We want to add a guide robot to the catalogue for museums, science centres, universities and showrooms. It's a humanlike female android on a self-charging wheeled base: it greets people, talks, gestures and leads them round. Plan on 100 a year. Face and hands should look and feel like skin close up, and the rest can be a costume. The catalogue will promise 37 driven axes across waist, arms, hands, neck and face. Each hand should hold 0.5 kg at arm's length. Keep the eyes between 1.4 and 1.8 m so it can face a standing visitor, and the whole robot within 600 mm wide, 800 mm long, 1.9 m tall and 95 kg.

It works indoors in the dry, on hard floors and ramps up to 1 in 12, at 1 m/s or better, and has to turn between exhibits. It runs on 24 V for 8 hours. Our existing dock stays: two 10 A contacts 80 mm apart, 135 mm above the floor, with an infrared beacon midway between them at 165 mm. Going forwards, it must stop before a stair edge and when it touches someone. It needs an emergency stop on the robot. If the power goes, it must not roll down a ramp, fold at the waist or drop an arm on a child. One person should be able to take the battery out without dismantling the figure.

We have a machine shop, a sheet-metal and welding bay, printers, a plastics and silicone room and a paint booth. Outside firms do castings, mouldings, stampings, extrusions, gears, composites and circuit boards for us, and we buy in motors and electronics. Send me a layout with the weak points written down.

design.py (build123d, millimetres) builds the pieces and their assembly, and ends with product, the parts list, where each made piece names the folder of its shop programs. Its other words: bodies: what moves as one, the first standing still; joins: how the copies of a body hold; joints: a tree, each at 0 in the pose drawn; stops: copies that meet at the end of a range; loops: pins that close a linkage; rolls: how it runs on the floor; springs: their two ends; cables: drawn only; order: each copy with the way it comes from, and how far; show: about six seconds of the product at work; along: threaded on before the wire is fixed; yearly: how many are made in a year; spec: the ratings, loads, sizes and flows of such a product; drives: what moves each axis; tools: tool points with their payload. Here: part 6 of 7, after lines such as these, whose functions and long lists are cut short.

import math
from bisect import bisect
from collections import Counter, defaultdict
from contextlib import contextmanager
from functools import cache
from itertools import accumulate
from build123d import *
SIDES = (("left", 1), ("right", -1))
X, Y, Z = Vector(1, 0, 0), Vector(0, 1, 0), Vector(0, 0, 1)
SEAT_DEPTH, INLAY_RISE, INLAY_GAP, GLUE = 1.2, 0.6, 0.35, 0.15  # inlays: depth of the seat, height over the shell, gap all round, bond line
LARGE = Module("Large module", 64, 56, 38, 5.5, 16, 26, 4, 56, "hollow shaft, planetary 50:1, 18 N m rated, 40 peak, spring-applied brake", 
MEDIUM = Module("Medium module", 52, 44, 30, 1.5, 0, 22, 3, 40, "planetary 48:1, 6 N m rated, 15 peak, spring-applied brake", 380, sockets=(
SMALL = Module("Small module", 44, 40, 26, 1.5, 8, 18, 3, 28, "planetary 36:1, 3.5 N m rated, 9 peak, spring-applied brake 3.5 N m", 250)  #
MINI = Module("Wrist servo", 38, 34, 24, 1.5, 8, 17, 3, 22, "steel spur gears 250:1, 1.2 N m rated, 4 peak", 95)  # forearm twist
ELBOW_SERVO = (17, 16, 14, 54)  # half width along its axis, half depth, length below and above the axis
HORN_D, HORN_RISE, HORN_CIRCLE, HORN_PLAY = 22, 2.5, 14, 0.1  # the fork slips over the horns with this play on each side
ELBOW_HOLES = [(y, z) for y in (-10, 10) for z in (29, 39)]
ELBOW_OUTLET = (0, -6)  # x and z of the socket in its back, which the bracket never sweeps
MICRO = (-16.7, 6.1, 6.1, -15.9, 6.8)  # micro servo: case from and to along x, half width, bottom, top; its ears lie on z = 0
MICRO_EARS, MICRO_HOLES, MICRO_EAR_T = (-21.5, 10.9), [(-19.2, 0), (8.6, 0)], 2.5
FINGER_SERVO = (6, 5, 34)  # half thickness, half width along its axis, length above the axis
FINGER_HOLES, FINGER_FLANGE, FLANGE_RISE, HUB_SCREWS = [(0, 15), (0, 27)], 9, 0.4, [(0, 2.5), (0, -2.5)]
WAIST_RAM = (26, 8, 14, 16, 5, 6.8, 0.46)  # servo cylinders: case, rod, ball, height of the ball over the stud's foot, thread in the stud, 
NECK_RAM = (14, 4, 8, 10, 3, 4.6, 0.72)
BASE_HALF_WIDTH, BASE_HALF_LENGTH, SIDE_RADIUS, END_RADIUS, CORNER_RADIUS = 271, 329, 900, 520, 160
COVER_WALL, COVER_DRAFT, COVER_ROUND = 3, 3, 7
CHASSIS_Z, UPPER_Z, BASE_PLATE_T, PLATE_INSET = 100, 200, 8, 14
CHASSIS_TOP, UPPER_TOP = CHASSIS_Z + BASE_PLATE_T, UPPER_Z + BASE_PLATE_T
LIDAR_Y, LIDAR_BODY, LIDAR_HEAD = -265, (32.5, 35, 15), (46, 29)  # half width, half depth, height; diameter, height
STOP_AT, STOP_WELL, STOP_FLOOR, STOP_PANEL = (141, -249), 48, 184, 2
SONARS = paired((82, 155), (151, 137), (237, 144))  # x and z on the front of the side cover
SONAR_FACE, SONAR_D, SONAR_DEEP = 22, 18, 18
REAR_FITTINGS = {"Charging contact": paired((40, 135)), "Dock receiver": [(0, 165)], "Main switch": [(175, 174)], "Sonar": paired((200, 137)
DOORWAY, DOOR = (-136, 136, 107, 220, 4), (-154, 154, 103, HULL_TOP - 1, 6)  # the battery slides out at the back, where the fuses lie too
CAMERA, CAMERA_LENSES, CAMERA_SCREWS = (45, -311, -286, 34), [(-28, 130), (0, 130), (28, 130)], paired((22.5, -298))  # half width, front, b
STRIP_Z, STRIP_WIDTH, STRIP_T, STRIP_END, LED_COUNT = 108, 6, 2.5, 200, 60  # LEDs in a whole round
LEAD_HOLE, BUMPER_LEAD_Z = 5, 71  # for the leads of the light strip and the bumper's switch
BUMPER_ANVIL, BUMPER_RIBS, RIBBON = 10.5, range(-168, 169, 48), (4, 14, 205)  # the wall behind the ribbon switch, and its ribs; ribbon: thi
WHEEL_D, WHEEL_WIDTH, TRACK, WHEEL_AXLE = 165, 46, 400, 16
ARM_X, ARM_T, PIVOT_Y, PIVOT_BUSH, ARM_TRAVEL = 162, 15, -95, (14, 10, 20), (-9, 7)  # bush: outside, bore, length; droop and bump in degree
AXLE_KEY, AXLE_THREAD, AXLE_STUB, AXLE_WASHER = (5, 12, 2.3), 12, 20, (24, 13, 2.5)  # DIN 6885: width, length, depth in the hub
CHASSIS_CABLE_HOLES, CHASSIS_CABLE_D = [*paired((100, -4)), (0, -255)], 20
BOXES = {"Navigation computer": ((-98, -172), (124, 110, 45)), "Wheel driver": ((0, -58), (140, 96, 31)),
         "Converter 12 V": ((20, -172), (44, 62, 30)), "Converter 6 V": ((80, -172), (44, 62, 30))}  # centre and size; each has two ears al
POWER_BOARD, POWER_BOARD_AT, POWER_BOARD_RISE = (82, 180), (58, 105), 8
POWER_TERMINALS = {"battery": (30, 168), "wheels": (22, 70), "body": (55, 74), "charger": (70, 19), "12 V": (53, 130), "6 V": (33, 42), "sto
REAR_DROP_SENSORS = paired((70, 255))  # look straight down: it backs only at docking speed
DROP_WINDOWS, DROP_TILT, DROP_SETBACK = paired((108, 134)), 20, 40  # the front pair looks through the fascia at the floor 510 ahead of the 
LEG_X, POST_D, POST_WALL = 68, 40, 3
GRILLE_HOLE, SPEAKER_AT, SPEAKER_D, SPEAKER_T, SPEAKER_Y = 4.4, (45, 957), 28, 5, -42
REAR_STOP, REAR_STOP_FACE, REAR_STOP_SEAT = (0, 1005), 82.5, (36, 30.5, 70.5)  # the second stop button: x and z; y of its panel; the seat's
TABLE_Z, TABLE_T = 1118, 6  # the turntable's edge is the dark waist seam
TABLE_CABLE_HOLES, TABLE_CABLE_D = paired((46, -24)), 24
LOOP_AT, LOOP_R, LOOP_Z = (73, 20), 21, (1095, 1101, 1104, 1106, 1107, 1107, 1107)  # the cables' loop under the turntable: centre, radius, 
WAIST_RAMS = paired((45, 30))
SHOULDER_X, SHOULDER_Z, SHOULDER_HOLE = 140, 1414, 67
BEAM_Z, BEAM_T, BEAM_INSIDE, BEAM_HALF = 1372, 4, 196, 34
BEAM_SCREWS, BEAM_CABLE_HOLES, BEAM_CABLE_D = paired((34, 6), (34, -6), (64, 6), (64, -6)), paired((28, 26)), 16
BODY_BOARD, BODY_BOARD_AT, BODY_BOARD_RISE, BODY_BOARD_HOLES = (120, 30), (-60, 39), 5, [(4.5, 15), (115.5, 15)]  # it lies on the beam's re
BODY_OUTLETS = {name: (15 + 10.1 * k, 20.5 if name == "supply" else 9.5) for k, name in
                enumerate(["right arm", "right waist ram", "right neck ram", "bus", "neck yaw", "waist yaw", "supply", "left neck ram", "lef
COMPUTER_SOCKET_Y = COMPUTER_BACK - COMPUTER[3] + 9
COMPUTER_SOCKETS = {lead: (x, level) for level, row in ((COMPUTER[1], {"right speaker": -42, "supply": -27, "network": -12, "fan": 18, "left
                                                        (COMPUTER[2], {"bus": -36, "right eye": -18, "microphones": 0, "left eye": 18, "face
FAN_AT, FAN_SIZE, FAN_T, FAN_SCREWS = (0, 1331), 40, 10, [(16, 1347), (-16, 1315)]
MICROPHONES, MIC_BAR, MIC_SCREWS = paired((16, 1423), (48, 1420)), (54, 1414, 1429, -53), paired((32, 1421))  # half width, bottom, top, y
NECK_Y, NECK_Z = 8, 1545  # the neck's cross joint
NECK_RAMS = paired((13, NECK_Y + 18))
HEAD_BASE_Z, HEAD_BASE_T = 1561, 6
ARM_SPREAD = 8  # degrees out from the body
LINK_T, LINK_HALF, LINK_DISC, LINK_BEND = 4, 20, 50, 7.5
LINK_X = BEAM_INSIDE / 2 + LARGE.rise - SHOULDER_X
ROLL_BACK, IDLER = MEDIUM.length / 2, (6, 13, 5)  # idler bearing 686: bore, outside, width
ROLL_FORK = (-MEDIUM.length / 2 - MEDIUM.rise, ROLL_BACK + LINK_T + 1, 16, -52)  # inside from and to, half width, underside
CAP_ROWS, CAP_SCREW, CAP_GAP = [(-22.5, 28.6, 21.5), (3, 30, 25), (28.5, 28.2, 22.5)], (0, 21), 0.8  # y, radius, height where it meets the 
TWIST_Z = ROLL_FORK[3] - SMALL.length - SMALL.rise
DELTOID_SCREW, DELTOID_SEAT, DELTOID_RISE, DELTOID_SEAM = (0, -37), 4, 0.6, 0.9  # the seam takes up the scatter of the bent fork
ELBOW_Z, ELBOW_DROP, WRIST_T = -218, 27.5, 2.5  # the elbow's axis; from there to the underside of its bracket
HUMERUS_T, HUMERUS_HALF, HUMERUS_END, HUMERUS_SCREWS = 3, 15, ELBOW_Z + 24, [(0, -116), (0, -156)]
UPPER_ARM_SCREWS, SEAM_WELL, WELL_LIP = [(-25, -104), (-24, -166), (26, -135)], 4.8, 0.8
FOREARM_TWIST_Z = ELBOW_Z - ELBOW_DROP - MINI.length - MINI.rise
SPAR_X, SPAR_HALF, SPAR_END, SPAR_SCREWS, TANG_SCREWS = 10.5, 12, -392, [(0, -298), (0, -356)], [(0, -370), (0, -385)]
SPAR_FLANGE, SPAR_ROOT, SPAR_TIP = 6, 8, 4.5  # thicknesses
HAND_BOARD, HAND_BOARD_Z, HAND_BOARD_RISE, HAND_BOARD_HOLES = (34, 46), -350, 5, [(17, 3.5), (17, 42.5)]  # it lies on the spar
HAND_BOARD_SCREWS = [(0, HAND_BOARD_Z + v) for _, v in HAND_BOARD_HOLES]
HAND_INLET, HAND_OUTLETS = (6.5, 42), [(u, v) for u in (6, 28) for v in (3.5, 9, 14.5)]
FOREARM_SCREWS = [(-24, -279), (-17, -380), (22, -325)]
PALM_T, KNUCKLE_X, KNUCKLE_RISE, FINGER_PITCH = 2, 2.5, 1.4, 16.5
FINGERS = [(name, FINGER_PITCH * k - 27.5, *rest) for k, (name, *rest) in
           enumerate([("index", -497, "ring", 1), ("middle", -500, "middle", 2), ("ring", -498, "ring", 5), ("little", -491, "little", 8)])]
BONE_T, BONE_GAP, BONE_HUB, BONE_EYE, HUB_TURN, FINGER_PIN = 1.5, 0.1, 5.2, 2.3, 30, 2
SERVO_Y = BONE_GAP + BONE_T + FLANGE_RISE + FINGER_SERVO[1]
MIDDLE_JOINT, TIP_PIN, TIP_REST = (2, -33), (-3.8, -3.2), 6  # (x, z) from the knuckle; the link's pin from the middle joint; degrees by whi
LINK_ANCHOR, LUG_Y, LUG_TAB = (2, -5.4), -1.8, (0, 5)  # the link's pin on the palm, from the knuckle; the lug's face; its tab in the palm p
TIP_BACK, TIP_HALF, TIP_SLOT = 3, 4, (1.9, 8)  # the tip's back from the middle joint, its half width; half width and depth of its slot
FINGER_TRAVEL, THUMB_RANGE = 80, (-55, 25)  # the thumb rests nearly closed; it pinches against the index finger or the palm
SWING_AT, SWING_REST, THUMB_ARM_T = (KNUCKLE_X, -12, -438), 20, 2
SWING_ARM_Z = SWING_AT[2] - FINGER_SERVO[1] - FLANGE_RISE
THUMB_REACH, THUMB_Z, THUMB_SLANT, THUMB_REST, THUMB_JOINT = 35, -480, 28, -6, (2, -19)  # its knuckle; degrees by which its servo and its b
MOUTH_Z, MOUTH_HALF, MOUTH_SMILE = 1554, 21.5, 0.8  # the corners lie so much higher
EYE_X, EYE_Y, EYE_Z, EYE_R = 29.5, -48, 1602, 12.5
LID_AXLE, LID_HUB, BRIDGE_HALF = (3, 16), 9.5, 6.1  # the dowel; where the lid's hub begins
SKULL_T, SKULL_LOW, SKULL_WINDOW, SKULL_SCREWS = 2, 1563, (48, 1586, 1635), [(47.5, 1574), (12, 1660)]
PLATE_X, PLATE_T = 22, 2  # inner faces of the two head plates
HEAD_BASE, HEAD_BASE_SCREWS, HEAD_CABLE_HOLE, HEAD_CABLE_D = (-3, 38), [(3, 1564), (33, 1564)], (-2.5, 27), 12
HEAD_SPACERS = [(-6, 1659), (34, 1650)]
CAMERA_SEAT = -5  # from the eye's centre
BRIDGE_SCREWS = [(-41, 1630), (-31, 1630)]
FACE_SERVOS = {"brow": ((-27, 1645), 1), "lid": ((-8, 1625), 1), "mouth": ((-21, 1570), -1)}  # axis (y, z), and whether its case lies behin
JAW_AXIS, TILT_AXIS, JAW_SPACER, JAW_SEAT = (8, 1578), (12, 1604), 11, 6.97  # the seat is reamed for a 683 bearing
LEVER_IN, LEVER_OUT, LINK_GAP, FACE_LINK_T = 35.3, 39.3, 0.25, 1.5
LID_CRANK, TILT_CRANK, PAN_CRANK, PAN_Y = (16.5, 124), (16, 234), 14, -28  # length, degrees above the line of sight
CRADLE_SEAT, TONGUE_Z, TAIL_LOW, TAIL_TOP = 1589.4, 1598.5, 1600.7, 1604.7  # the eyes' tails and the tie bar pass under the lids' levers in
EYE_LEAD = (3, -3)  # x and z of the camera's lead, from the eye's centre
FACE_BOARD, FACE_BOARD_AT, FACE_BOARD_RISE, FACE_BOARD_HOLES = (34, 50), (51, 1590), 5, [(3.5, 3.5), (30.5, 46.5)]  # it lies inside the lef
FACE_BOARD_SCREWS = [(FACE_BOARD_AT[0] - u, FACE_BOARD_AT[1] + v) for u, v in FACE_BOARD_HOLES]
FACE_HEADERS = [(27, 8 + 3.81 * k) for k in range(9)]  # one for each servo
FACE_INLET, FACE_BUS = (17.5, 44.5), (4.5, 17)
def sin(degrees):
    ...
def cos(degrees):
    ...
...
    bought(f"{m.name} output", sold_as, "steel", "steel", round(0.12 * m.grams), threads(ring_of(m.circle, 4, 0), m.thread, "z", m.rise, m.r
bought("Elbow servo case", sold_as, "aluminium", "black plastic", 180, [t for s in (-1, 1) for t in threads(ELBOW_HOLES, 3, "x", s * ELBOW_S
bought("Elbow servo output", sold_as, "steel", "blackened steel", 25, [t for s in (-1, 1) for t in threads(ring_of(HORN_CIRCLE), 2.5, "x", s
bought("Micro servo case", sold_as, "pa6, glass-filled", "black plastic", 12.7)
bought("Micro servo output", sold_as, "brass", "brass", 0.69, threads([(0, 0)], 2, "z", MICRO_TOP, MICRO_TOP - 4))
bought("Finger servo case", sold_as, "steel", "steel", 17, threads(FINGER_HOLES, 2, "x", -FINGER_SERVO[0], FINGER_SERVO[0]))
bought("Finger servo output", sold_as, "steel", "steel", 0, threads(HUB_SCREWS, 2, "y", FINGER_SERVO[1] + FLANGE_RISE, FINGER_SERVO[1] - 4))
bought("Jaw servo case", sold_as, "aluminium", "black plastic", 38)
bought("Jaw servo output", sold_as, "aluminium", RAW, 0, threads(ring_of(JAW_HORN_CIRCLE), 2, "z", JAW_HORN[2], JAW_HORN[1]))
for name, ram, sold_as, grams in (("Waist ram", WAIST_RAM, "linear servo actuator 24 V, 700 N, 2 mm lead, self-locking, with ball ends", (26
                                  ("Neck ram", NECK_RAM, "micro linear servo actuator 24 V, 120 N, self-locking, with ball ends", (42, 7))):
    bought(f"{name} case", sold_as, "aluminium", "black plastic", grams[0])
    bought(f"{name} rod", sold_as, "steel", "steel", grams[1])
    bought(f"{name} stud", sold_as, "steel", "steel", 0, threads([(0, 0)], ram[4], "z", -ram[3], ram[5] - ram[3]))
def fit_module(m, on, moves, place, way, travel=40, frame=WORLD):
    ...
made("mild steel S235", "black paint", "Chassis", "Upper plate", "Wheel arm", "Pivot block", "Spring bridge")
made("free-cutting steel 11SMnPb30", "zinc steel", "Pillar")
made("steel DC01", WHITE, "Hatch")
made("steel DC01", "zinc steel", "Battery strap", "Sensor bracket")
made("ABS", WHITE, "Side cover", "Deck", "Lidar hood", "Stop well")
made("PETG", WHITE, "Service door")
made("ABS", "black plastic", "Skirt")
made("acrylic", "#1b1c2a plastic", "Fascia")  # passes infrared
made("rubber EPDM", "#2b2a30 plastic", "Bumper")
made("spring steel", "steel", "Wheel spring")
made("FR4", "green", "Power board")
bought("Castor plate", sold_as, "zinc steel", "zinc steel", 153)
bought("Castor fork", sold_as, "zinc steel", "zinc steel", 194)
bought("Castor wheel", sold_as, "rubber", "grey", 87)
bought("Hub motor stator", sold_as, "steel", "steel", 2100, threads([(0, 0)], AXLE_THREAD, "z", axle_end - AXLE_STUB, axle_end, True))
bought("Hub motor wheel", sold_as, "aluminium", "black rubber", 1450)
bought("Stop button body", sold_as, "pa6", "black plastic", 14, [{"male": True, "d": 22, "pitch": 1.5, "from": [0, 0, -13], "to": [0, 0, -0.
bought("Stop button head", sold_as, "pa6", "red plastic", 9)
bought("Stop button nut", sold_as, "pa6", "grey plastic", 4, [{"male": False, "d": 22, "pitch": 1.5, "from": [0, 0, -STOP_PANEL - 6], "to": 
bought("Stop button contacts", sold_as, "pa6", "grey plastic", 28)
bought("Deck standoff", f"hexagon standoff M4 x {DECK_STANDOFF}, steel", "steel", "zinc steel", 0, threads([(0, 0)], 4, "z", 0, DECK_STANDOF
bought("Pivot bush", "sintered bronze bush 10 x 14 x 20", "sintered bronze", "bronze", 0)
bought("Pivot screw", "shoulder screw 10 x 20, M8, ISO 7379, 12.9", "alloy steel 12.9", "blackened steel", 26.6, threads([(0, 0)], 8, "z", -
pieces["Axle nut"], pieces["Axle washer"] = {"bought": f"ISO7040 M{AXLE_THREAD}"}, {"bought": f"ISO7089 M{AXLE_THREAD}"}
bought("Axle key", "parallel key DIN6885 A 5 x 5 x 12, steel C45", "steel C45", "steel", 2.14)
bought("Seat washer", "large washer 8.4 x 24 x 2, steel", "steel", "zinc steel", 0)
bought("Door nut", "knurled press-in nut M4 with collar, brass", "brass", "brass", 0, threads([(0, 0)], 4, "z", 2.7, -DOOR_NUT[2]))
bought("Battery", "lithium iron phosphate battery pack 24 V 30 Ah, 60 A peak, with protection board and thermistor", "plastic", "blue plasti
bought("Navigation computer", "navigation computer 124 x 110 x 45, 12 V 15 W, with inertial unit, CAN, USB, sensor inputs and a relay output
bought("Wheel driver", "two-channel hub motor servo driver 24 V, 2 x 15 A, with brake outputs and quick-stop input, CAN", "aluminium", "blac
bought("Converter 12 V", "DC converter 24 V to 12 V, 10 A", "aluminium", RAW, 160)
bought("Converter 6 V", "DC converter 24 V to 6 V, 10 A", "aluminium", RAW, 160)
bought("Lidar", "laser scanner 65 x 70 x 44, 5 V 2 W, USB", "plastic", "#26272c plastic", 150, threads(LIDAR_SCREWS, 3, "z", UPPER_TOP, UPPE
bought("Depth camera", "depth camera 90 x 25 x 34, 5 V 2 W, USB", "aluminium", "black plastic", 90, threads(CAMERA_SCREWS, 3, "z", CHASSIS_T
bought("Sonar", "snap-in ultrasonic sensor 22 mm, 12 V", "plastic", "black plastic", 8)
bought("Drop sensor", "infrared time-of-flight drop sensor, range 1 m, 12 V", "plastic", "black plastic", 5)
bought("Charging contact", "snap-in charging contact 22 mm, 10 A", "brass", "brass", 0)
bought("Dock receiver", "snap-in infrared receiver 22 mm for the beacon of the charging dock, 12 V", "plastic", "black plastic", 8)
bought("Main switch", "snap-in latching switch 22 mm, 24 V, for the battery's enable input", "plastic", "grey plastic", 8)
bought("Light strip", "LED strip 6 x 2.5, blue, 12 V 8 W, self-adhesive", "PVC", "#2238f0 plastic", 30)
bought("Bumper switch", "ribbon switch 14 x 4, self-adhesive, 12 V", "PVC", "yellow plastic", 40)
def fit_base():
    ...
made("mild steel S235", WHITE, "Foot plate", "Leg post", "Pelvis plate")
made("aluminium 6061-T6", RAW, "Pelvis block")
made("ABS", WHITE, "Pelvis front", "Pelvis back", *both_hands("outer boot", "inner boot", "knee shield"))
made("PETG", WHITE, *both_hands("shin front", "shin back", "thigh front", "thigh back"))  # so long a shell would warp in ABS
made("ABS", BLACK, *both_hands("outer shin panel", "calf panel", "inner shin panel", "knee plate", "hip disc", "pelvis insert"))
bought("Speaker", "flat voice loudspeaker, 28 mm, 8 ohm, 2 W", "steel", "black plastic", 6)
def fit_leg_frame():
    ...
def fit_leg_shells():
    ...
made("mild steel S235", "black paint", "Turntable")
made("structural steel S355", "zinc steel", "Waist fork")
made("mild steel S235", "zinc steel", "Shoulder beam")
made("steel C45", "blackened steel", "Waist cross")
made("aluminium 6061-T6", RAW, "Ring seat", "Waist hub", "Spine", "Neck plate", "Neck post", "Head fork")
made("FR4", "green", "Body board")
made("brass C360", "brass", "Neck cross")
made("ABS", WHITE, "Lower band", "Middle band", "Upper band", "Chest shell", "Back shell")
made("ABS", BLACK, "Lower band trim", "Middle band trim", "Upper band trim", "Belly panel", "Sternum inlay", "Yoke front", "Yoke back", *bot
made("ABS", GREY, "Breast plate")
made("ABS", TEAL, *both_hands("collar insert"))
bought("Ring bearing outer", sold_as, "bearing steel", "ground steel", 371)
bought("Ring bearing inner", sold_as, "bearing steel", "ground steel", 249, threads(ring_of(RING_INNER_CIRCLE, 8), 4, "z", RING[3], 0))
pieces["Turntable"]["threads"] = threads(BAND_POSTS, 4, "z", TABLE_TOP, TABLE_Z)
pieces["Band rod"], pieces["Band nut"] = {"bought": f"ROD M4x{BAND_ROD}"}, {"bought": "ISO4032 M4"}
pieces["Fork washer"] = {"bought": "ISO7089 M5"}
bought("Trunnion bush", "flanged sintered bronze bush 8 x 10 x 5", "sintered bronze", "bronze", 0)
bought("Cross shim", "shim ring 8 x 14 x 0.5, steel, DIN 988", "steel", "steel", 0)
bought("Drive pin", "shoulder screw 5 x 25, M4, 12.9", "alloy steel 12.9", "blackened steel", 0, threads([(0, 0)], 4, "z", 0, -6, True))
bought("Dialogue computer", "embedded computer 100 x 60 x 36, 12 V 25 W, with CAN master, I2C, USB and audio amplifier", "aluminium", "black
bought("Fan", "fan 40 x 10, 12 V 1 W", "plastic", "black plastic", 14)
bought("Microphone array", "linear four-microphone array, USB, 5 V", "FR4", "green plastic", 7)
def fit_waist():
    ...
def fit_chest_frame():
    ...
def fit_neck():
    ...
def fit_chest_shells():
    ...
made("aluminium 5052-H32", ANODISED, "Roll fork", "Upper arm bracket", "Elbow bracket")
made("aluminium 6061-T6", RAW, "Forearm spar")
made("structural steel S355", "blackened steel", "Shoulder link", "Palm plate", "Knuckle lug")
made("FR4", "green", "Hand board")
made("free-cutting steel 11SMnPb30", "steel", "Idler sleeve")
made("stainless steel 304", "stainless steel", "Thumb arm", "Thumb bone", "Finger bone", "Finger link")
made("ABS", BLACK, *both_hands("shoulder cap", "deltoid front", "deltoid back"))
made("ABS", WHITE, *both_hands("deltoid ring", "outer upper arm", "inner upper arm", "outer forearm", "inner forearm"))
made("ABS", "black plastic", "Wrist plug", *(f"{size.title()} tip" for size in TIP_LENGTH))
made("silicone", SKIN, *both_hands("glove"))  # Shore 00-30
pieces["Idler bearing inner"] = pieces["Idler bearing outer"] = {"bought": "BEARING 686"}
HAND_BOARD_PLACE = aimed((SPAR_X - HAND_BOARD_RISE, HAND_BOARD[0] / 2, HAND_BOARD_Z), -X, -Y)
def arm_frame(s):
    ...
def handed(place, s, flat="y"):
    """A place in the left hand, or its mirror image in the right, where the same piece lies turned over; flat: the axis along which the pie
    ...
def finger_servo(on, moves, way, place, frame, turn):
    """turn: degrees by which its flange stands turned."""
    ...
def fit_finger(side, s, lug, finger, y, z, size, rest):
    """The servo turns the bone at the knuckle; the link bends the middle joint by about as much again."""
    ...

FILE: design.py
def fit_thumb(side, s):
    arm, palm, root, name, glove = arm_frame(s), f"{side} forearm", f"{side} thumb base", f"{side} thumb", f"{side.title()} glove-1"
    axis, base, bone = (s * SWING_AT[0], *SWING_AT[1:]), arm * handed(THUMB_BASE, s, "x"), arm * handed(THUMB_KNUCKLE * Rot(0, THUMB_REST, 0), s)
    swing = finger_servo(palm, root, -X * s, aimed(axis, Y, X), arm, s * SWING_REST)
    screws("pan", 2, 8, palm, swing_servo_screws(), "x", s * SPAR_X, s, arm)
    with group(root, [-Z * 0.5, -Y * 30], frame=base):
        put("Thumb arm", root, frame=base)
        servo = finger_servo(root, name, -Y, handed(THUMB_KNUCKLE * Pos(0, -SERVO_Y, 0) * Rot(0, -THUMB_SLANT, 0), s, "x"), arm, s * (THUMB_SLANT + THUMB_REST + HUB_TURN))
        screws("pan", 2, 8, root, FINGER_HOLES, "z", -THUMB_ARM_T, -1, base * thumb_seat().location)
        with group(name, Y * s, 10, bone):
            blade, joint = put("Thumb bone", name, frame=bone), bone * hinged(THUMB_JOINT) * Pos(0, s * (BONE_T / 2 + GLUE - TIP_SLOT[0]), 0)
            tip = put("Little tip", name, -Z, 15, frame=joint)
            glued(tip, blade)  # epoxy
            joins.extend([pin, tip, "press"] for pin in put(dowel(FINGER_PIN, 2 * TIP_HALF), name, Y, 10, [aimed((x, -TIP_HALF, z), Y) for x, z in ((0, 0), TIP_PIN)], joint))
        screws("pan", 2, 5, name, HUB_HOLES, "y", s * BONE_T / 2, s, bone)
    screws("pan", 2, 5, root, HUB_SCREWS, "z", SWING_ARM_Z - THUMB_ARM_T, -1, base)
    hinge(f"{name} swing", palm, root, axis, -Z * s, (0, 80), arm, flexes=glove)
    hinge(f"{name} curl", root, name, (0, 0, 0), Y, THUMB_RANGE, bone, flexes=glove)
    drive(f"{name} swing", swing, 0.3, 0.5, 90)
    drive(f"{name} curl", servo, 0.3, 0.5, 90)

def fit_hand(side, s):
    """Six of the arm's eleven axes lie in the hand; the wrist turns with the forearm."""
    arm, palm = arm_frame(s), f"{side} forearm"
    plate = put("Palm plate", palm, place=Pos((s - 1) * (SPAR_X - PALM_T / 2), 0, 0), frame=arm)
    lugs = put("Knuckle lug", palm, -X * s, 10, [handed(Pos(KNUCKLE_X, y + LUG_Y - PALM_T / 2, z), s) for _, y, z, *_ in FINGERS], arm)
    joins.extend([lug, plate, "weld"] for lug in lugs)  # TIG, from the back
    plug = put("Wrist plug", palm, Z, 50, handed(WORLD, s), arm)
    glued(plug, plate)
    for lug, finger in zip(lugs[::-1], FINGERS[::-1]):
        fit_finger(side, s, lug, *finger)
    fit_thumb(side, s)
    joins.append([put(f"{side.title()} glove", palm, -Z, 190, frame=arm), plug, "press"])
    tools.append({"on": plate, "at": spot(arm, -s * 15, 0, -480), "payload_kg": 0.5})


def fit_arm(side, s):
    name, arm, level = side.title(), arm_frame(s), Pos(s * SHOULDER_X, 0, SHOULDER_Z)
    shoulder, deltoid, upper, elbow, forearm = (f"{side} {link}" for link in ("shoulder", "deltoid", "upper arm", "elbow", "forearm"))
    front, back, _, low = ROLL_FORK
    put("Shoulder link", shoulder, X * s, 20, Rot(0, 90 - 90 * s, 0), level)
    screws("cap", 4, 10, shoulder, ring_of(LARGE.circle), "x", s * (LINK_X + LINK_T), s, level)
    roll = fit_module(MEDIUM, shoulder, deltoid, aimed((0, -ROLL_BACK, 0), -Y, -X), -Y, 40, level)
    at["Medium module output"][-1] *= Rot(0, 0, s * ARM_SPREAD)
    screws("sunk", 3, 10, shoulder, ring_of(MEDIUM.case_circle), "y", ROLL_BACK + LINK_T, 1, level)
    put(f"{name} shoulder cap", shoulder, Z, 70, frame=level)
    screws("sunk", 3, 6, shoulder, [CAP_SCREW], "y", CAP_ROWS[-1][0], 1, level)
    with group(f"{side} arm", -Z, 60, arm):
        fork = put("Roll fork", deltoid, frame=arm)
        twist = fit_module(SMALL, deltoid, upper, aimed((0, 0, low - SMALL.length), -Z, -X), -Z, 20, arm)
        at["Small module output"][-1] *= Rot(0, 0, 45)
        screws("cap", 3, 10, deltoid, ring_of(SMALL.case_circle), "z", low + LINK_T, 1, arm)
        rings = unit([("Idler bearing outer", deltoid), ("Idler bearing inner", shoulder)], Y, 10, aimed((0, back, 0), Y), arm)
        joins.append([rings[0], fork, "press"])
        put("Idler sleeve", shoulder, -Y, 10, aimed((0, back - 1, 0), Y), arm)
        plate = put(f"{name} deltoid back", deltoid, Y, frame=arm)
        screws("button", 3, 8, deltoid, [DELTOID_SCREW], "y", back + LINK_T + DELTOID_SEAT, 1, arm)
        glued(put(f"{name} deltoid ring", deltoid, -Z, 60, frame=arm), plate)
        put("Upper arm bracket", upper, -Z, 20, [WORLD, Rot(0, 0, 180)], arm)
        screws("cap", 3, 8, upper, ring_of(SMALL.circle), "z", TWIST_Z - HUMERUS_T, -1, arm)
        servo = unit([("Elbow servo case", upper), ("Elbow servo output", elbow)], -Z, 40, Pos(0, 0, ELBOW_Z), arm)
        for sign in (-1, 1):
            screws("button", 3, 8, upper, [(y, ELBOW_Z + z) for y, z in ELBOW_HOLES], "x", sign * (ELBOW_SERVO[0] + HUMERUS_T), sign, arm)
        with group(f"{side} elbow", -Z, 40, arm):
            put("Elbow bracket", elbow, place=Pos(0, 0, ELBOW_Z), frame=arm)
            wrist = fit_module(MINI, elbow, forearm, aimed((0, 0, FOREARM_TWIST_Z + MINI.rise), -Z, -Y), -Z, 20, arm)
            screws("button", 3, 8, elbow, ring_of(MINI.case_circle), "z", ELBOW_Z - ELBOW_DROP + WRIST_T, 1, arm)
        for sign in (-1, 1):
            screws("button", 2.5, 6, elbow, [(y, ELBOW_Z + z) for y, z in ring_of(HORN_CIRCLE)], "x", sign * (ELBOW_SERVO[0] + HORN_RISE + HORN_PLAY + WRIST_T), sign, arm)
        hand = arm * Rot(0, 0, 90 - 90 * s)
        put("Forearm spar", forearm, -Z, 20, frame=hand)
        screws("cap", 3, 12, forearm, ring_of(MINI.circle, 4, 90)[:3], "z", FOREARM_TWIST_Z - SPAR_FLANGE, -1, hand)
        put(spacer(5, 2.7, HAND_BOARD_RISE, "nylon"), forearm, -X, 10, [aimed((SPAR_X, *c), -X) for c in HAND_BOARD_SCREWS], hand)
        put("Hand board", forearm, -X, 20, HAND_BOARD_PLACE, hand)
        screws("button", 2.5, 10, forearm, HAND_BOARD_SCREWS, "x", SPAR_X - HAND_BOARD_RISE - 1.6, -1, hand)
        with group(f"{side} hand", -Z, 50, arm):
            fit_hand(side, s)
        screws("button", 3, 6, forearm, TANG_SCREWS, "x", SPAR_X - PALM_T, -1, hand)
        for shell, body, fixing, seat, seam in (("upper arm", upper, HUMERUS_SCREWS, -ELBOW_SERVO[0] - HUMERUS_T - 5, UPPER_ARM_SCREWS), ("forearm", forearm, SPAR_SCREWS, SPAR_X - 5.5, FOREARM_SCREWS)):
            put(f"{name} inner {shell}", body, -X * s, 50, frame=arm)
            screws("button", 3, 8, body, fixing, "x", s * seat, -s, arm)
            put(f"{name} outer {shell}", body, X * s, 50, frame=arm)
            screws("tapping", 2.2, 9.5, body, seam, "x", -s * 4, -s, arm)
    screws("cap", 3, 10, deltoid, ring_of(MEDIUM.circle, 4, 0), "y", front - LINK_T, -1, arm)
    screws("button", 4, 10, shoulder, [(0, 0)], "y", back + IDLER[2], 1, arm)
    put(f"{name} deltoid front", deltoid, [Vector(0, -4, 7), Vector(0, -19, 7.5), Vector(0, -30, 15)], frame=arm)
    screws("button", 3, 8, deltoid, [DELTOID_SCREW], "y", front - LINK_T - DELTOID_SEAT, -1, arm)
    hinge(f"{side} shoulder roll", shoulder, deltoid, (0, 0, 0), -Y * s, (0, 90), arm)
    hinge(f"{side} arm twist", deltoid, upper, (0, 0, TWIST_Z), Z * s, (-70, 70), arm)
    hinge(f"{side} elbow", upper, elbow, (0, 0, ELBOW_Z), -X, (0, 110), arm)
    hinge(f"{side} forearm twist", elbow, forearm, (0, 0, FOREARM_TWIST_Z), Z * s, (-80, 80), arm)
    drive(f"{side} shoulder roll", roll, 6, 15, 90, brake=True)
    drive(f"{side} arm twist", twist, 3.5, 9, 120, brake=True)
    drive(f"{side} elbow", servo, 2.8, 10, 120, brake=True)
    drive(f"{side} forearm twist", wrist, 1.2, 4, 150)

made("aluminium 5052-H32", RAW, *both_hands("head plate"), "Lid link", "Tilt link", "Tie bar")
made("aluminium 6061-T6", RAW, "Head base")
made("ABS", "dark grey plastic", *both_hands("skull", "brow lever", "mouth lever"), "Nose bridge", "Eye cradle", "Jaw", "Lid crank", "Tilt crank", "Pan crank")
made("ABS", "#f2efe9 paint", "Eyeball")
made("ABS", "#c98f78 paint", *both_hands("eyelid"))
made("silicone", SKIN, "Face skin")  # Shore 00-30
made("ABS", "#7a2c30 plastic", "Palate", "Mouth floor")
made("FR4", "green", "Face board")
bought("Teeth", "row of six acrylic denture teeth, 30 wide", "acrylic", "#f4f0e6 plastic", 0)
bought("Wig", "wig, black, swept back and tied, on a stretch cap", "synthetic hair on fabric", "#18171a plastic", 150)
for name in both_hands("eyebrow", "eyelashes"):
    bought(name, f"{name.lower()}, hair on lace", "synthetic hair on fabric", "#3a2a26 plastic", 0)
bought("Eye camera", "miniature USB camera module, 11 mm, 5 V, with a dark lens", "glass", "#21140f plastic", 0)
bought("Head spacer", "hexagon standoff M3 x 44, aluminium", "aluminium", RAW, 0, threads([(0, 0)], 3, "z", 0, 2 * PLATE_X))
bought("Link screw", "shoulder screw 3 x 2, M2, thread-forming", "steel", "steel", 0, [{**threads([(0, 0)], 2, "z", 0, -3.8, True)[0], "pitch": -0.4}])
pieces["Jaw bearing inner"] = pieces["Jaw bearing outer"] = {"bought": "BEARING 683"}


FACE_BOARD_PLACE = aimed((PLATE_X - FACE_BOARD_RISE, *FACE_BOARD_AT), -X, -Y)


def face_servo(moves, s, axis, behind):
    """Its ears lie on the outside of a head plate."""
    name, _, _, thread = servo_sizes(axis)
    servo = unit([(f"{name} case", "head"), (f"{name} output", moves)], X * s, 25, aimed((s * (PLATE_X + PLATE_T), *axis), X * s, -Y * behind))
    screws("pan" if thread == 2 else "button", thread, 5, "head", servo_screws(axis, behind), "x", s * (PLATE_X + PLATE_T + MICRO_EAR_T), s)
    return servo


def fit_on_spline(piece, body, servo, s, axis, place=WORLD):
    joins.append([put(piece, body, X * s, 6, place), servo[1], "press"])
    screws("pan", 2, 5, body, [axis], "x", s * LEVER_OUT, s)


def fit_parallel_link(name, body, servo, s, axis, crank_size, crank_piece, link_piece):
    """Crank and link of a parallelogram that turns a body about the eyes' axle."""
    near, far = (Vector(s * LEVER_OUT, *crank_pin(centre, crank_size)) for centre in ((EYE_Y, EYE_Z), axis))
    fit_on_spline(crank_piece, f"{name} crank", servo, s, axis, aimed((s * (PLATE_X + PLATE_T), *axis), X * s, far - Vector(far.X, *axis)))
    put(link_piece, f"{name} link", X * s, 6, aimed(near + X * s * LINK_GAP, X * s, far - near))
    put("Link screw", body, X * s, 8, aimed(near, X * s))
    put("Link screw", f"{name} crank", X * s, 8, aimed(far, X * s))
    hinge(f"{name} crank", "head", f"{name} crank", (s * LEVER_IN, *axis), X)
    hinge(f"{name} link", body, f"{name} link", near + X * s, X)
    loops.append({"between": [f"{name} link", f"{name} crank"], "at": xyz(far + X * s), "axis": xyz(X)})


def fit_eyes():
    """The cradle tilts both eyes; a servo on it pans them through the tie bar."""
    bridge = put("Nose bridge", "head")
    with group("eye cradle", -Z, 20):
        put("Eye cradle", "eye cradle")
        pan = unit([("Micro servo case", "eye cradle"), ("Micro servo output", "pan crank")], Z, 25, aimed((0, PAN_Y, CRADLE_SEAT), Z, Y))
        screws("tapping", 2.2, 6.5, "eye cradle", [(0, PAN_Y + u) for u, _ in MICRO_HOLES], "z", CRADLE_SEAT + MICRO_EAR_T, 1)
        joins.append([put("Pan crank", "pan crank", Z, 6, aimed((0, PAN_Y, CRADLE_SEAT), Z, Y)), pan[1], "press"])
    for s in (-1, 1):
        glued(put(dowel(*LID_AXLE), "head", [X * s * 9.5, -Y * 20], place=aimed((s * 0.4, EYE_Y, EYE_Z), X * s)), bridge)
    hinge("eye tilt", "head", "eye cradle", (0, EYE_Y, EYE_Z), X, (-20, 20))
    for side, s in SIDES:
        place, eye = Pos(eye_centre(s)), f"{side} eye"
        with group(eye, [X * s * 7.4, -Y * 40]):
            ball = put("Eyeball", eye, place=place)
            glued(put("Eye camera", eye, -Y, 10, place), ball)
            put(f"{side.title()} eyelid", f"{side} lid", [Vector(0, -3, 5), Z * 15], place=place)
        glued(put(dowel(2, 16), eye, -Z, 20, place * Pos(0, 0, TONGUE_Z - EYE_Z - 8)), ball)
        hinge("eye pan" if s > 0 else "right eye pan", "eye cradle", eye, eye_centre(s), Z, (-30, 30) if s > 0 else None)
        hinge(f"{side} eyelid", "head", f"{side} lid", (s * 14.5, EYE_Y, EYE_Z), X, (0, 45))
    put("Tie bar", "tie bar", [Z * 2, Y * 30])
    for body, pin in zip(("left eye", "right eye", "pan crank"), PAN_PINS):
        put("Link screw", body, Z, 8, Pos(*pin, TAIL_TOP))
    hinge("pan crank", "eye cradle", "pan crank", (0, PAN_Y, TAIL_LOW), Z)
    hinge("tie bar", "left eye", "tie bar", (*PAN_PINS[0], TAIL_TOP + 1), Z)
    loops.extend({"between": ["tie bar", body], "at": [*pin, TAIL_TOP + 1], "axis": xyz(Z)} for body, pin in zip(("right eye", "pan crank"), PAN_PINS[1:]))
    drive("eye pan", pan, 0.18, 0.2, 300)


def fit_jaw():
    jaw_servo = face_servo("jaw", 1, JAW_AXIS, 1)
    with group("jaw", [X * 0.5, -Z * 7, -Y * 90]):
        jaw = put("Jaw", "jaw")
        rings = unit([("Jaw bearing outer", "jaw"), ("Jaw bearing inner", "head")], -X, 6, aimed((-PLATE_X - PLATE_T - JAW_SPACER, *JAW_AXIS), -X))
    joins.append([rings[0], jaw, "press"])
    screws("pan", 2, 8, "jaw", jaw_horn_screws(), "x", LEVER_OUT, 1)
    put(spacer(4.2, 3.1, JAW_SPACER), "head", Y, 70, aimed((-PLATE_X - PLATE_T, *JAW_AXIS), -X))
    screws("button", 3, 18, "head", [JAW_AXIS], "x", -PLATE_X - PLATE_T - JAW_SPACER - 3, -1)
    return jaw_servo


def fit_head():
    top = HEAD_BASE_Z + HEAD_BASE_T
    fit_grommets("Head grommet", HEAD_CABLE_D, put("Head base", "head"), "head", [HEAD_CABLE_HOLE], top)
    screws("cap", 3, 10, "head", [(0, NECK_Y - 3.5), (0, NECK_Y + 3.5), *NECK_RAMS], "z", top, 1)
    with group("left head plate", X, 20):
        put("Left head plate", "head")
        put(spacer(5, 2.7, FACE_BOARD_RISE, "nylon"), "head", -X, 10, [aimed((PLATE_X, *c), -X) for c in FACE_BOARD_SCREWS])
        put("Face board", "head", -X, 20, FACE_BOARD_PLACE)
        screws("button", 2.5, 10, "head", FACE_BOARD_SCREWS, "x", PLATE_X - FACE_BOARD_RISE - 1.6, -1)
    put("Right head plate", "head", -X, 20, Pos(-2 * PLATE_X - PLATE_T, 0, 0))
    for s in (1, -1):
        screws("button", 3, 8, "head", HEAD_BASE_SCREWS, "x", s * (PLATE_X + PLATE_T), s)
    put("Head spacer", "head", Z, 30, [aimed((-PLATE_X, *c), X) for c in HEAD_SPACERS])
    with group("eyes", -Y, 60):
        fit_eyes()
    jaw_servo = fit_jaw()
    for side, s in SIDES:
        name, face = side.title(), s * (PLATE_X + PLATE_T)
        screws("button", 3, 8, "head", HEAD_SPACERS, "x", face, s)
        screws("tapping", 2.2, 9.5, "head", BRIDGE_SCREWS, "x", face, s)
        moved = {"brow": f"{side} brow", "mouth": f"{side} mouth corner", "lid": f"{side} lid crank", "tilt": "tilt crank"}
        servos = {kind: face_servo(moved[kind], s, axis, behind) for kind, (axis, behind) in side_servos(s).items() if kind in moved}
        fit_parallel_link(f"{side} lid", f"{side} lid", servos["lid"], s, FACE_SERVOS["lid"][0], LID_CRANK, "Lid crank", "Lid link")
        drive(f"{side} eyelid", servos["lid"], 0.18, 0.2, 300)
        if s < 0:
            fit_parallel_link("tilt", "eye cradle", servos["tilt"], s, TILT_AXIS, TILT_CRANK, "Tilt crank", "Tilt link")
            drive("eye tilt", servos["tilt"], 0.18, 0.2, 300)
        for kind, span in (("brow", (-4, 6)), ("mouth", (-3, 6))):
            axis = FACE_SERVOS[kind][0]
            fit_on_spline(f"{name} {kind} lever", moved[kind], servos[kind], s, axis)
            hinge(moved[kind], "head", moved[kind], (s * LEVER_IN, *axis), -X, span, flexes="Face skin-1")
            drive(moved[kind], servos[kind], 0.18, 0.2, 90)
    hinge("jaw", "head", "jaw", (0, *JAW_AXIS), X, (0, 15), flexes="Face skin-1")  # it turns on servo and bearing; the silicone spans skull and jaw, and stretches
    drive("jaw", jaw_servo, 0.8, 1.7, 150)  # the cheeks take about 0.7 N m at full gape
    skulls, levers = [], [f"{name}-1" for name in both_hands("brow lever", "mouth lever")]
    for side, s in SIDES:
        skulls.append(put(f"{side.title()} skull", "head", X * s, 70))
        screws("button", 3, 8, "head", SKULL_SCREWS, "x", s * (PLATE_X + PLATE_T + 6), s)
    for name, body, seats, turn in (("Palate", "head", skulls, 0), ("Mouth floor", "jaw", ["Jaw-1"], 180)):
        with group(name.lower(), -Y, 40):
            cup = put(name, body)
            glued(put("Teeth", body, -Y, 10, Pos(0, 0, MOUTH_Z) * Rot(0, turn, 0)), cup)
        glued(cup, *seats)  # epoxy
    skin = put("Face skin", "head", -Y, 120)
    joins.extend([skin, other, "snap"] for other in [*skulls, "Jaw-1", *levers])
    joins.extend([put(hair, "head", -Y), skin, "sew"] for hair in both_hands("eyebrow", "eyelashes"))  # the hairs are stitched in
    glued(put("Wig", "head", Vector(0, 0.6, 0.8), 150), *skulls)  # wig tape

# ---------------------------------------------------------------- cables
def terminal(name):
    """A plug's way up from the power board."""
    (x, y), z = (a + b for a, b in zip(POWER_BOARD_AT, POWER_TERMINALS[name])), CHASSIS_TOP + POWER_BOARD_RISE
    return (x, y, z + 8), (x, y, z + 28)


def box_socket(name, lead, rise=14):
    """A plug's way up out of a socket of a cased unit."""
    place, top = socket_places(name)[lead], CHASSIS_TOP + BOXES[name][1][2]
    return (*place, top - 3), (*place, top + rise)


def behind_fitting(x, z, side, reach=12):
    place = on_hull(x, z, side, COVER_WALL * (side > 0 and abs(x) < DOOR[1]))
    return [place.origin - place.z_dir * depth for depth in (SONAR_DEEP, SONAR_DEEP + reach)]


def wire_base():
    red, driver = "red rubber", "Wheel driver"

    def lead(d, *points, **more):
        cable(d, via("base", *points), **more)

    def computer(name):
        return box_socket("Navigation computer", name)[::-1]

    lead(8, battery_socket(0), battery_socket(0, 24), *terminal("battery")[::-1], finish=red)
    lead(6, *terminal("wheels"), (74, 140, 166), (50, 20, 166), (32, -70, 172), *box_socket(driver, "supply")[::-1], finish=red)
    lead(4, *terminal("12 V"), (124, 210, 166), (128, 0, 176), (60, -150, 178), *box_socket("Converter 12 V", "supply")[::-1], finish=red)
    lead(4, *terminal("6 V"), (98, 124, 166), (116, 0, 166), (96, -168, 168), *box_socket("Converter 6 V", "supply")[::-1], finish=red)
    lead(4, *box_socket("Converter 12 V", "base"), (-14, -198, 180), (-48, -204, 182), *computer("supply"))
    lead(3, *terminal("stop"), (96, 90, 154), (128, 0, 140), (122, -200, 124), (STOP_AT[0] - 10, STOP_AT[1] + 8, 120), (*STOP_AT, STOP_FLOOR - 47))
    lead(2, *terminal("dock"), (106, 90, 182), (92, -40, 186), (-70, -180, 184), *computer("dock relay"))
    lead(3, *box_socket(driver, "bus"), (-44, -120, 172), (-108, -186, 178), *computer("driver"))
    lead(3, (0, LIDAR_Y, UPPER_TOP), (-6, LIDAR_Y, 188), (-70, -238, 184), *computer("lidar"))
    lead(3, (-28, CAMERA[2], 128), (-30, -266, 134), (-54, -238, 164), (-86, -230, 178), *computer("camera"))
    sonar_ways = [[(44, -276, 166), (-60, -236, 178)], [(-100, -244, 176)], [(120, -270, 146), (96, -236, 164), (30, -228, 174), (-38, -222, 180)], [(-134, -246, 172)],
                  [(190, -204, 160), (130, -212, 172), (30, -220, 178), (-26, -218, 176)], [(-176, -220, 174)]]
    for k, ((x, z), way) in enumerate(zip(SONARS, sonar_ways), 1):
        lead(2, *behind_fitting(x, z, -1), *way, *computer(f"sonar {k}"))
    sonar_ways = [[(166, 222, 160), (140, 150, 190), (110, -40, 192), (-50, -180, 190)], [(-166, 222, 160), (-143, 150, 186), (-142, -60, 186), (-148, -184, 180)]]
    for k, ((x, z), way) in enumerate(zip(REAR_FITTINGS["Sonar"], sonar_ways), 7):
        lead(2, *behind_fitting(x, z, 1), *way, *computer(f"sonar {k}"))
    for k, (window, (x, y), (_, s)) in enumerate(zip(DROP_WINDOWS, REAR_DROP_SENSORS, SIDES), 1):
        seat, (hole_x, hole_y) = drop_bracket_place(window) * drop_seat().location, CHASSIS_CABLE_HOLES[k - 1]
        lead(2, *(spot(seat, 0, s * out, -7) for out in (7, 14)), (s * 114, -272, 160), *[(80, -232, 182), (-48, -226, 184)] * (s > 0), *[(-124, -238, 178)] * (s < 0), *computer(f"drop {k}"))
        lead(2, (x, y - 7, CHASSIS_Z - 7), (s * 56, 220, 95), (s * 60, 70, 96), (hole_x - s * 4, hole_y + 14, 88), (hole_x - s * 5, hole_y + 4, 101), (hole_x - s * 6, hole_y, 160), (s * 80, -50, 182),
             (-60 - 36 * k, -184, 182), *computer(f"drop {k + 2}"))
    for k, (x, z) in enumerate(REAR_FITTINGS["Charging contact"]):
        lead(3, *behind_fitting(x, z, 1, 6), (x + 12, 298, 146), *[(36, 298, 152)] * k, (62, 290 + 4 * k, 158), (120, 262, 160 + 4 * k), (134, 150, 158 + 4 * k), *terminal("charger")[::-1], finish=red)  # cut 350 longer: the slack, tied over the power board, lets the door move aside
    lead(2, *behind_fitting(*REAR_FITTINGS["Dock receiver"][0], 1, 6), (14, 299, 176), (44, 294, 186), (52, 240, 190), (50, 60, 192), (40, -40, 192), (-60, -180, 186), *computer("dock receiver"))  # cut 350 longer, like the leads of the charging contacts
    twin_lead(via("base", *behind_fitting(*REAR_FITTINGS["Main switch"][0], 1, 4), (150, 276, 178), (124, 266, 182), battery_socket(1, 20), battery_socket(1)))
    twin_lead(via("base", on_hull(0, STRIP_Z).origin, (0, -319, STRIP_Z + 2), (8, -316, 128), (8, -308, 150), (-28, -262, 178), (-58, -234, 190), (-92, -226, 188), *computer("light")))
    twin_lead(via("base", (0, -BASE_HALF_LENGTH - BUMPER_ANVIL, BUMPER_LEAD_Z), (0, -290, BUMPER_LEAD_Z), (0, -262, 84), (0, -256, 116), (-16, -220, 146), (-12, -120, 164), *box_socket(driver, "bumper")[::-1]))
    for (side, s), (x, y) in zip(SIDES, CHASSIS_CABLE_HOLES):
        end, axle = ARM_X - ARM_T / 2 - AXLE_STUB, WHEEL_D / 2
        cable(6, via("base", *box_socket(driver, side), (s * 76, -66, 170), (x - s * 4, y - 12, 142), (x, y, 104)), via(f"{side} wheel arm", (s * (end - 12), 0, axle), (s * end, 0, axle)))


def up_the_leg(s, way, out=-1):
    """From under the upper plate to the top of the pelvis plate, past the sleeves that cross the post."""
    return [(s * (LEG_X + out * shift), way * shift, z) for shift, z in ((4, 196), (5, 228), (8, 262), (8, 640), (8, 900), (5, 1068), (5, 1084))]


def through_table(s, u, v):
    """Up into the chest; (u, v) is the cable's place in the turntable's hole."""
    x, y = TABLE_CABLE_HOLES[0]
    return via("waist", (s * (x + u), y + v, TABLE_Z + 3), (s * (x + u), y + v, 1160)) + via("chest", (s * (38 + u), v - 20, 1240))


def through_waist(s, u, v):
    """Three quarters of a loop behind the post take up the waist's turn; the thick cables lie outermost."""
    (x, y), r = LOOP_AT, LOOP_R - u
    turn = [(s * (x + r * sin(45 * k)), y - r * cos(45 * k), z) for k, z in enumerate(LOOP_Z)]
    return via("base", *turn[:-1]) + via("waist", turn[-1], (s * (49 + u), v - 11, LOOP_Z[-1] + 1)) + through_table(s, u, v)


def plug(joint, k, reach=8):
    """The way out of a socket of the module that drives a joint."""
    piece, number = next(d for d in drives if d["joint"] == joint)["by"][0].rsplit("-", 1)
    m = next(m for m in (LARGE, MEDIUM, SMALL, MINI) if piece.startswith(m.name))
    return [spot(at[piece][int(number) - 1] * module_socket(m, k).location, 0, 0, out) for out in (-2, reach)]


def outlet(name, rise=24):
    """A plug's way up from the body board."""
    (x, y), z = (a + b for a, b in zip(BODY_BOARD_AT, BODY_OUTLETS[name])), BEAM_Z + BEAM_T + BODY_BOARD_RISE
    return (x, y, z + 8), (x, y, z + rise)


def computer_socket(lead):
    x, z = COMPUTER_SOCKETS[lead]
    return [(x, COMPUTER_SOCKET_Y, z + math.copysign(1, z - FAN_AT[1]) * out) for out in (-3, 16)]


def under_computer(lead):
    """From a socket in its underside back to the spine's flank, where the lead is tied: the upper band's rim passes below in a bow."""
    x, z = COMPUTER_SOCKETS[lead]
    flank = math.copysign(28 + abs(x) / 3, x)
    return [(x, COMPUTER_SOCKET_Y, z + 3), (x, COMPUTER_SOCKET_Y + 2, z - 7), ((2 * x + flank) / 3, -31, z - 17), (flank, -19, z - 34)]

def through_beam(s, u, v):
    """Down through a grommet of the shoulder beam."""
    x, y = BEAM_CABLE_HOLES[0]
    return [(s * (x + u), y + v, z) for z in (BEAM_Z + 22, BEAM_Z - 10)]


def up_the_neck(s, u, v):
    """Beside the neck's post in a slack bow, and through the head's base at (u, v) in its hole."""
    x, y = HEAD_CABLE_HOLE
    return (via("chest", (s * (29 + v / 2), v - 6, 1432)) + via("neck", (s * (22 + v / 2), 4 + v, 1468), (s * 7, 17, 1500 + 2 * v))
            + via("head", (x + u, y + v, HEAD_BASE_Z - 14), (x + u, y + v, HEAD_BASE_Z + 5), (x + u - 3, y + v, 1578)))


def face_plug(place, rise=18):
    return [spot(FACE_BOARD_PLACE, *place, height) for height in (rise, 10)]


def wire_body():
    cable(3, via("base", (STOP_AT[0], STOP_AT[1] + 12, STOP_FLOOR - 47), (STOP_AT[0] + 2, STOP_AT[1] + 13, 126), (146, -210, 122), (143, -110, 146), (143, -40, 150), (130, 10, 152), (100, 14, 156), (80, 8, 176),
                 *up_the_leg(1, 1, 1), (78, 26, 1090), (84, 50, 1076), (78, 60, 1045), (40, 44, 1012), (32, 20, 1006), (14, 18, 1005), (10, REAR_STOP_FACE - 47, REAR_STOP[1])))  # from stop button to stop button
    red = "red rubber"
    cable(6, via("base", *terminal("body"), (108, 150, 168), (78, 40, 172), *up_the_leg(1, -1)), through_waist(1, -4, 3),
          via("chest", (36, 8, 1266), (32, 24, 1310), *through_beam(1, -2, 2)[::-1], (24, 42, 1420), *outlet("supply", 28)[::-1]), finish=red)
    cable(5, via("base", *box_socket("Converter 12 V", "body"), (12, -170, 174), (-52, -40, 176), *up_the_leg(-1, -1)), through_waist(-1, -4, 3), via("chest", *under_computer("supply")[::-1]))
    cable(3, via("base", *box_socket("Navigation computer", "network"), (-120, -180, 180), (-70, -20, 180), *up_the_leg(-1, 1)), through_waist(-1, 4, 3), via("chest", *under_computer("network")[::-1]), finish="blue rubber")
    cable(4, via("base", *box_socket("Converter 6 V", "head"), (72, -170, 172), (70, -30, 178), *up_the_leg(1, 1)), through_waist(1, 5, -3),
          via("chest", (48, -14, 1272), (60, -22, 1300), (76, -38, 1350), (62, -42, 1380), (38, -37, 1398), (37, -20, 1420)), up_the_neck(1, 0, -2), via("head", (-6, 34, 1600), (-8, 35, 1622), *face_plug(FACE_INLET)), finish=red)
    cable(4, via("chest", *outlet("waist yaw"), (18, 38, 1412), *through_beam(1, 3, -2), (38, 20, 1310), (42, 4, 1266)), through_table(1, 3, 4)[::-1], via("waist", (50, -6, 1102)),
          via("base", (53, 24, 1100), (40, 50, 1094), (22, 60, 1076), (16, 52, 1036), *plug("waist yaw", 0)[::-1]))
    cable(3, via("chest", *computer_socket("bus"), (-34, -24, 1390), (-34, 20, 1404), *outlet("bus")[::-1]))
    cable(3, via("chest", *outlet("neck yaw", 20), (-6, 38, 1402), *plug("neck yaw", 1, 5)[::-1]))
    cable(2, via("chest", *computer_socket("face"), (35, -26, 1404)), up_the_neck(1, 1.5, 2), via("head", (-3, 42, 1596), *face_plug(FACE_BUS)))
    cable(2, via("chest", *computer_socket("microphones"), (0, -40, 1412), (0, MIC_BAR[3] + 5, 1421)))
    twin_lead(via("chest", *under_computer("fan"), (34, 14, 1276), (26, 18, 1306), (FAN_SIZE / 2 + 0.5, 17, 1316)))
    for side, s in SIDES:
        x, y = WAIST_RAMS[0]
        twin_lead(via("chest", *under_computer(f"{side} speaker")) + through_table(s, -3, -6)[::-1]
                  + via("base", (s * 42, -42, 1102), (s * 30, -60, 1078), (s * 34, -52, 1030), (s * 44, -28, 980), (s * SPEAKER_AT[0], SPEAKER_Y + SPEAKER_T, SPEAKER_AT[1])))
        cable(3, via("chest", *outlet(f"{side} waist ram"), (s * 33, 38, 1410), *through_beam(s, 3.5, 3), (s * 30, 32, 1310), (s * 22, 30, 1262)),
              via(f"{side} waist ram", (s * 23, y, 1216), (s * (x - WAIST_RAM[0] / 2), y, 1200)))
        cable(2, via("chest", *outlet(f"{side} neck ram"), (s * 32, 28, 1430)), via("neck", (s * 25, 22, 1452)), via(f"{side} neck ram", (s * (NECK_RAMS[0][0] + NECK_RAM[0] / 2), NECK_RAMS[0][1], 1464)))
        wire_arm(side, s)


def wire_arm(side, s):
    """24 V and CAN go from drive to drive, through the shoulder's hollow shaft, to the hand board. At both elbows the loop lies toward -x."""
    arm, level, upper, forearm = arm_frame(s), Pos(s * SHOULDER_X, 0, SHOULDER_Z), f"{side} upper arm", f"{side} forearm"
    shoulder, deltoid, elbow, hand = f"{side} shoulder", f"{side} deltoid", f"{side} elbow", arm * Rot(0, 0, 90 - 90 * s)
    pitch, roll, twist, wrist = (f"{side} {joint}" for joint in ("shoulder pitch", "shoulder roll", "arm twist", "forearm twist"))
    first, second = (0, 1)[::s]

    def sided(body, *points, frame=arm):
        return via(body, *((s * x, y, z) for x, y, z in points), frame=frame)

    cable(4, via("chest", *outlet(f"{side} arm"), (s * 47, 36, 1440), *plug(pitch, first, 7)[::-1]))
    cable(4, via("chest", *plug(pitch, second, 6), (s * 39, -12, 1441), (s * 35, -4, 1426), (s * 46, 0, SHOULDER_Z)), sided(shoulder, (-42, 0, 3), (-28.6, 0, -9), (-28, 0, -19), frame=level), via(shoulder, *plug(roll, first, 5)[::-1]))
    cable(3.4, via(shoulder, *plug(roll, second, 6)), sided(deltoid, (-12, 0, -38), (-25, 4, -52), (-21, 18, -62)), via(deltoid, *plug(twist, first, 6)[::-1]))  # high-flex, 2 x 0.5 and a pair; longest with the arm down
    cable(3.4, via(deltoid, *plug(twist, second, 6)), sided(deltoid, (17, 21, -74)), sided(upper, (-8, 25, -94), (0, 21, -112), (0, 8, -138), (0, 0, -160), (0, 0, ELBOW_Z + ELBOW_SERVO[3] - 2)))  # hangs free, 25 slack
    cable(4, via(upper, (ELBOW_OUTLET[0], ELBOW_SERVO[1] - 2, ELBOW_Z + ELBOW_OUTLET[1]), (-5, 24, -228), (-17, 27, -232), (-31, 20, -231), (-45, 7, -227), frame=arm),
          via(elbow, (-53, -6, -237), (-42, -12, -251), frame=arm), via(elbow, *plug(wrist, 0)[::-1]))  # hangs free, 15 slack
    board = hand * HAND_BOARD_PLACE
    cable(3, via(elbow, *plug(wrist, 1, 5)), via(elbow, (-15, 18, -266), frame=arm), via(forearm, *([(-22, 4, -284)] if s > 0 else [(2, 23, -279), (17, 11, -282), (21, -6, -287)]), frame=arm),
          via(forearm, (*HAND_INLET, 17), (*HAND_INLET, 7), frame=board))  # hangs free, 25 slack
    base = arm * handed(THUMB_BASE, s, "x")
    ends = [sided(forearm, (-7, 0.2 * y + 2, -426), (-7, 0.3 * y + 8, -444), (-1, 0.7 * y + 8, -454), (KNUCKLE_X, y + SERVO_Y, z + FINGER_SERVO[2] + 3), (KNUCKLE_X, y + SERVO_Y, z + FINGER_SERVO[2]))
            for _, y, z, *_ in FINGERS]  # past the end of the thumb's swing, then under its arm
    ends.append(sided(forearm, (0, 8, -424), (KNUCKLE_X, 12, SWING_AT[2] + FINGER_SERVO[1])))
    ends.append(sided(forearm, (-5, -9, -424)) + via(f"{side} thumb base", *((0, FINGER_SERVO[2] + up, FINGER_SERVO[0]) for up in (12, 0)), frame=base * thumb_seat().location))
    for place, (x, y), end in zip(HAND_OUTLETS, ring_of(5, 6), ends):
        cable(1.4, via(forearm, (*place, 5), (*place, 11), frame=board), sided(forearm, (x - 8, (17 - place[0]) * s * 0.8, -358), (x - 2, y, -388), (x - 2, y, -410)), end)


def wire_head():
    leads = []
    for s in (1, -1):
        for (y, z), behind in side_servos(s).values():
            inside = s * (PLATE_X + PLATE_T + servo_sizes((y, z))[1][3])
            leads.append([(inside, y + behind * 8, z), (inside - s * 5, y + behind * 8, z)] + [(-2, -6, 1580), (-1, 14, 1591)] * (z < 1575) + [(1, 4, 1638)] * (z > 1640))
    for lead, header in zip(leads, FACE_HEADERS):
        cable(1.4, via("head", *lead, *face_plug(header, 15)))
    cable(1.4, via("eye cradle", (0, PAN_Y + MICRO[1], CRADLE_SEAT - 11), (0, PAN_Y + 15, CRADLE_SEAT - 10)), via("head", (0, 10, 1594), *face_plug(FACE_HEADERS[-1], 15)))
    for side, s in SIDES:
        cable(1.2, via(f"{side} eye", *((EYE_LEAD[0] + out, y, EYE_LEAD[1]) for out, y in ((0, CAMERA_SEAT), (0.3, -2), (4, 4))), frame=Pos(eye_centre(s))),
              via("eye cradle", (s * EYE_X + 6, EYE_Y + 11, TONGUE_Z - 3), (s * 27, EYE_Y + 19, TONGUE_Z - 6), (s * 16, -20, 1592)), via("head", (s * 4 - 3, 4, 1590)),
              up_the_neck(s, s - 2, 2 + s)[::-1], via("chest", (s * 33, -22, 1412), *computer_socket(f"{side} eye")[::-1]))


fit_base()
fit_leg_frame()
fit_waist()
fit_chest_frame()
fit_neck()
for side, s in SIDES:
    fit_arm(side, s)
fit_head()
fit_chest_shells()
fit_leg_shells()
wire_base()
wire_body()
wire_head()

if __name__ == "__main__":
    assembly = Compound(children=[
        at["Chassis"][0] * make_chassis(),  # Chassis-1
        *[place * make_chassis_grommet() for place in at["Chassis grommet"]],  # Chassis grommet
        *[place * make_pivot_block() for place in at["Pivot block"]],  # Pivot block
        *[place * make_cap_screw(6, 20) for place in at["Cap screw M6x20"]],  # Cap screw M6x20
        *[place * make_hub_motor_stator() for place in at["Hub motor stator"]],  # Hub motor stator
        *[place * make_hub_motor_wheel() for place in at["Hub motor wheel"]],  # Hub motor wheel
        *[place * make_axle_key() for place in at["Axle key"]],  # Axle key
        *[place * make_wheel_arm() for place in at["Wheel arm"]],  # Wheel arm
        *[place * make_pivot_bush() for place in at["Pivot bush"]],  # Pivot bush
        *[place * make_seat_washer() for place in at["Seat washer"]],  # Seat washer
        *[place * make_cap_screw(8, 16) for place in at["Cap screw M8x16"]],  # Cap screw M8x16
        *[place * make_axle_washer() for place in at["Axle washer"]],  # Axle washer
        *[place * make_axle_nut() for place in at["Axle nut"]],  # Axle nut
        *[place * make_pivot_screw() for place in at["Pivot screw"]],  # Pivot screw
        *[place * make_wheel_spring() for place in at["Wheel spring"]],  # Wheel spring
        *[place * make_tube(12, 6.4, 55) for place in at["Spacer 12x6.4x55"]],  # Spacer 12x6.4x55
        *[place * make_spring_bridge() for place in at["Spring bridge"]],  # Spring bridge
        *[place * make_cap_screw(8, 10) for place in at["Cap screw M8x10"]],  # Cap screw M8x10
        *[place * make_cap_screw(6, 70) for place in at["Cap screw M6x70"]],  # Cap screw M6x70
        *[place * make_pillar() for place in at["Pillar"]],  # Pillar
        *[place * make_sunk_screw(6, 20) for place in at["Countersunk screw M6x20"]],  # Countersunk screw M6x20
        at["Depth camera"][0] * make_depth_camera(),  # Depth camera-1
        *[place * make_sunk_screw(3, 12) for place in at["Countersunk screw M3x12"]],  # Countersunk screw M3x12
        *[place * make_drop_sensor() for place in at["Drop sensor"]],  # Drop sensor
        *[place * make_button_screw(3, 8) for place in at["Button screw M3x8"]],  # Button screw M3x8
        *[place * make_sensor_bracket() for place in at["Sensor bracket"]],  # Sensor bracket
        *[place * make_button_screw(3, 5) for place in at["Button screw M3x5"]],  # Button screw M3x5
        at["Navigation computer"][0] * make_navigation_computer(),  # Navigation computer-1
        *[place * make_cap_screw(4, 8) for place in at["Cap screw M4x8"]],  # Cap screw M4x8
        at["Wheel driver"][0] * make_wheel_driver(),  # Wheel driver-1
        at["Converter 12 V"][0] * make_converter_12_v(),  # Converter 12 V-1
        at["Converter 6 V"][0] * make_converter_6_v(),  # Converter 6 V-1
        *[place * make_tube(6, 3.2, 8) for place in at["Spacer 6x3.2x8"]],  # Spacer 6x3.2x8
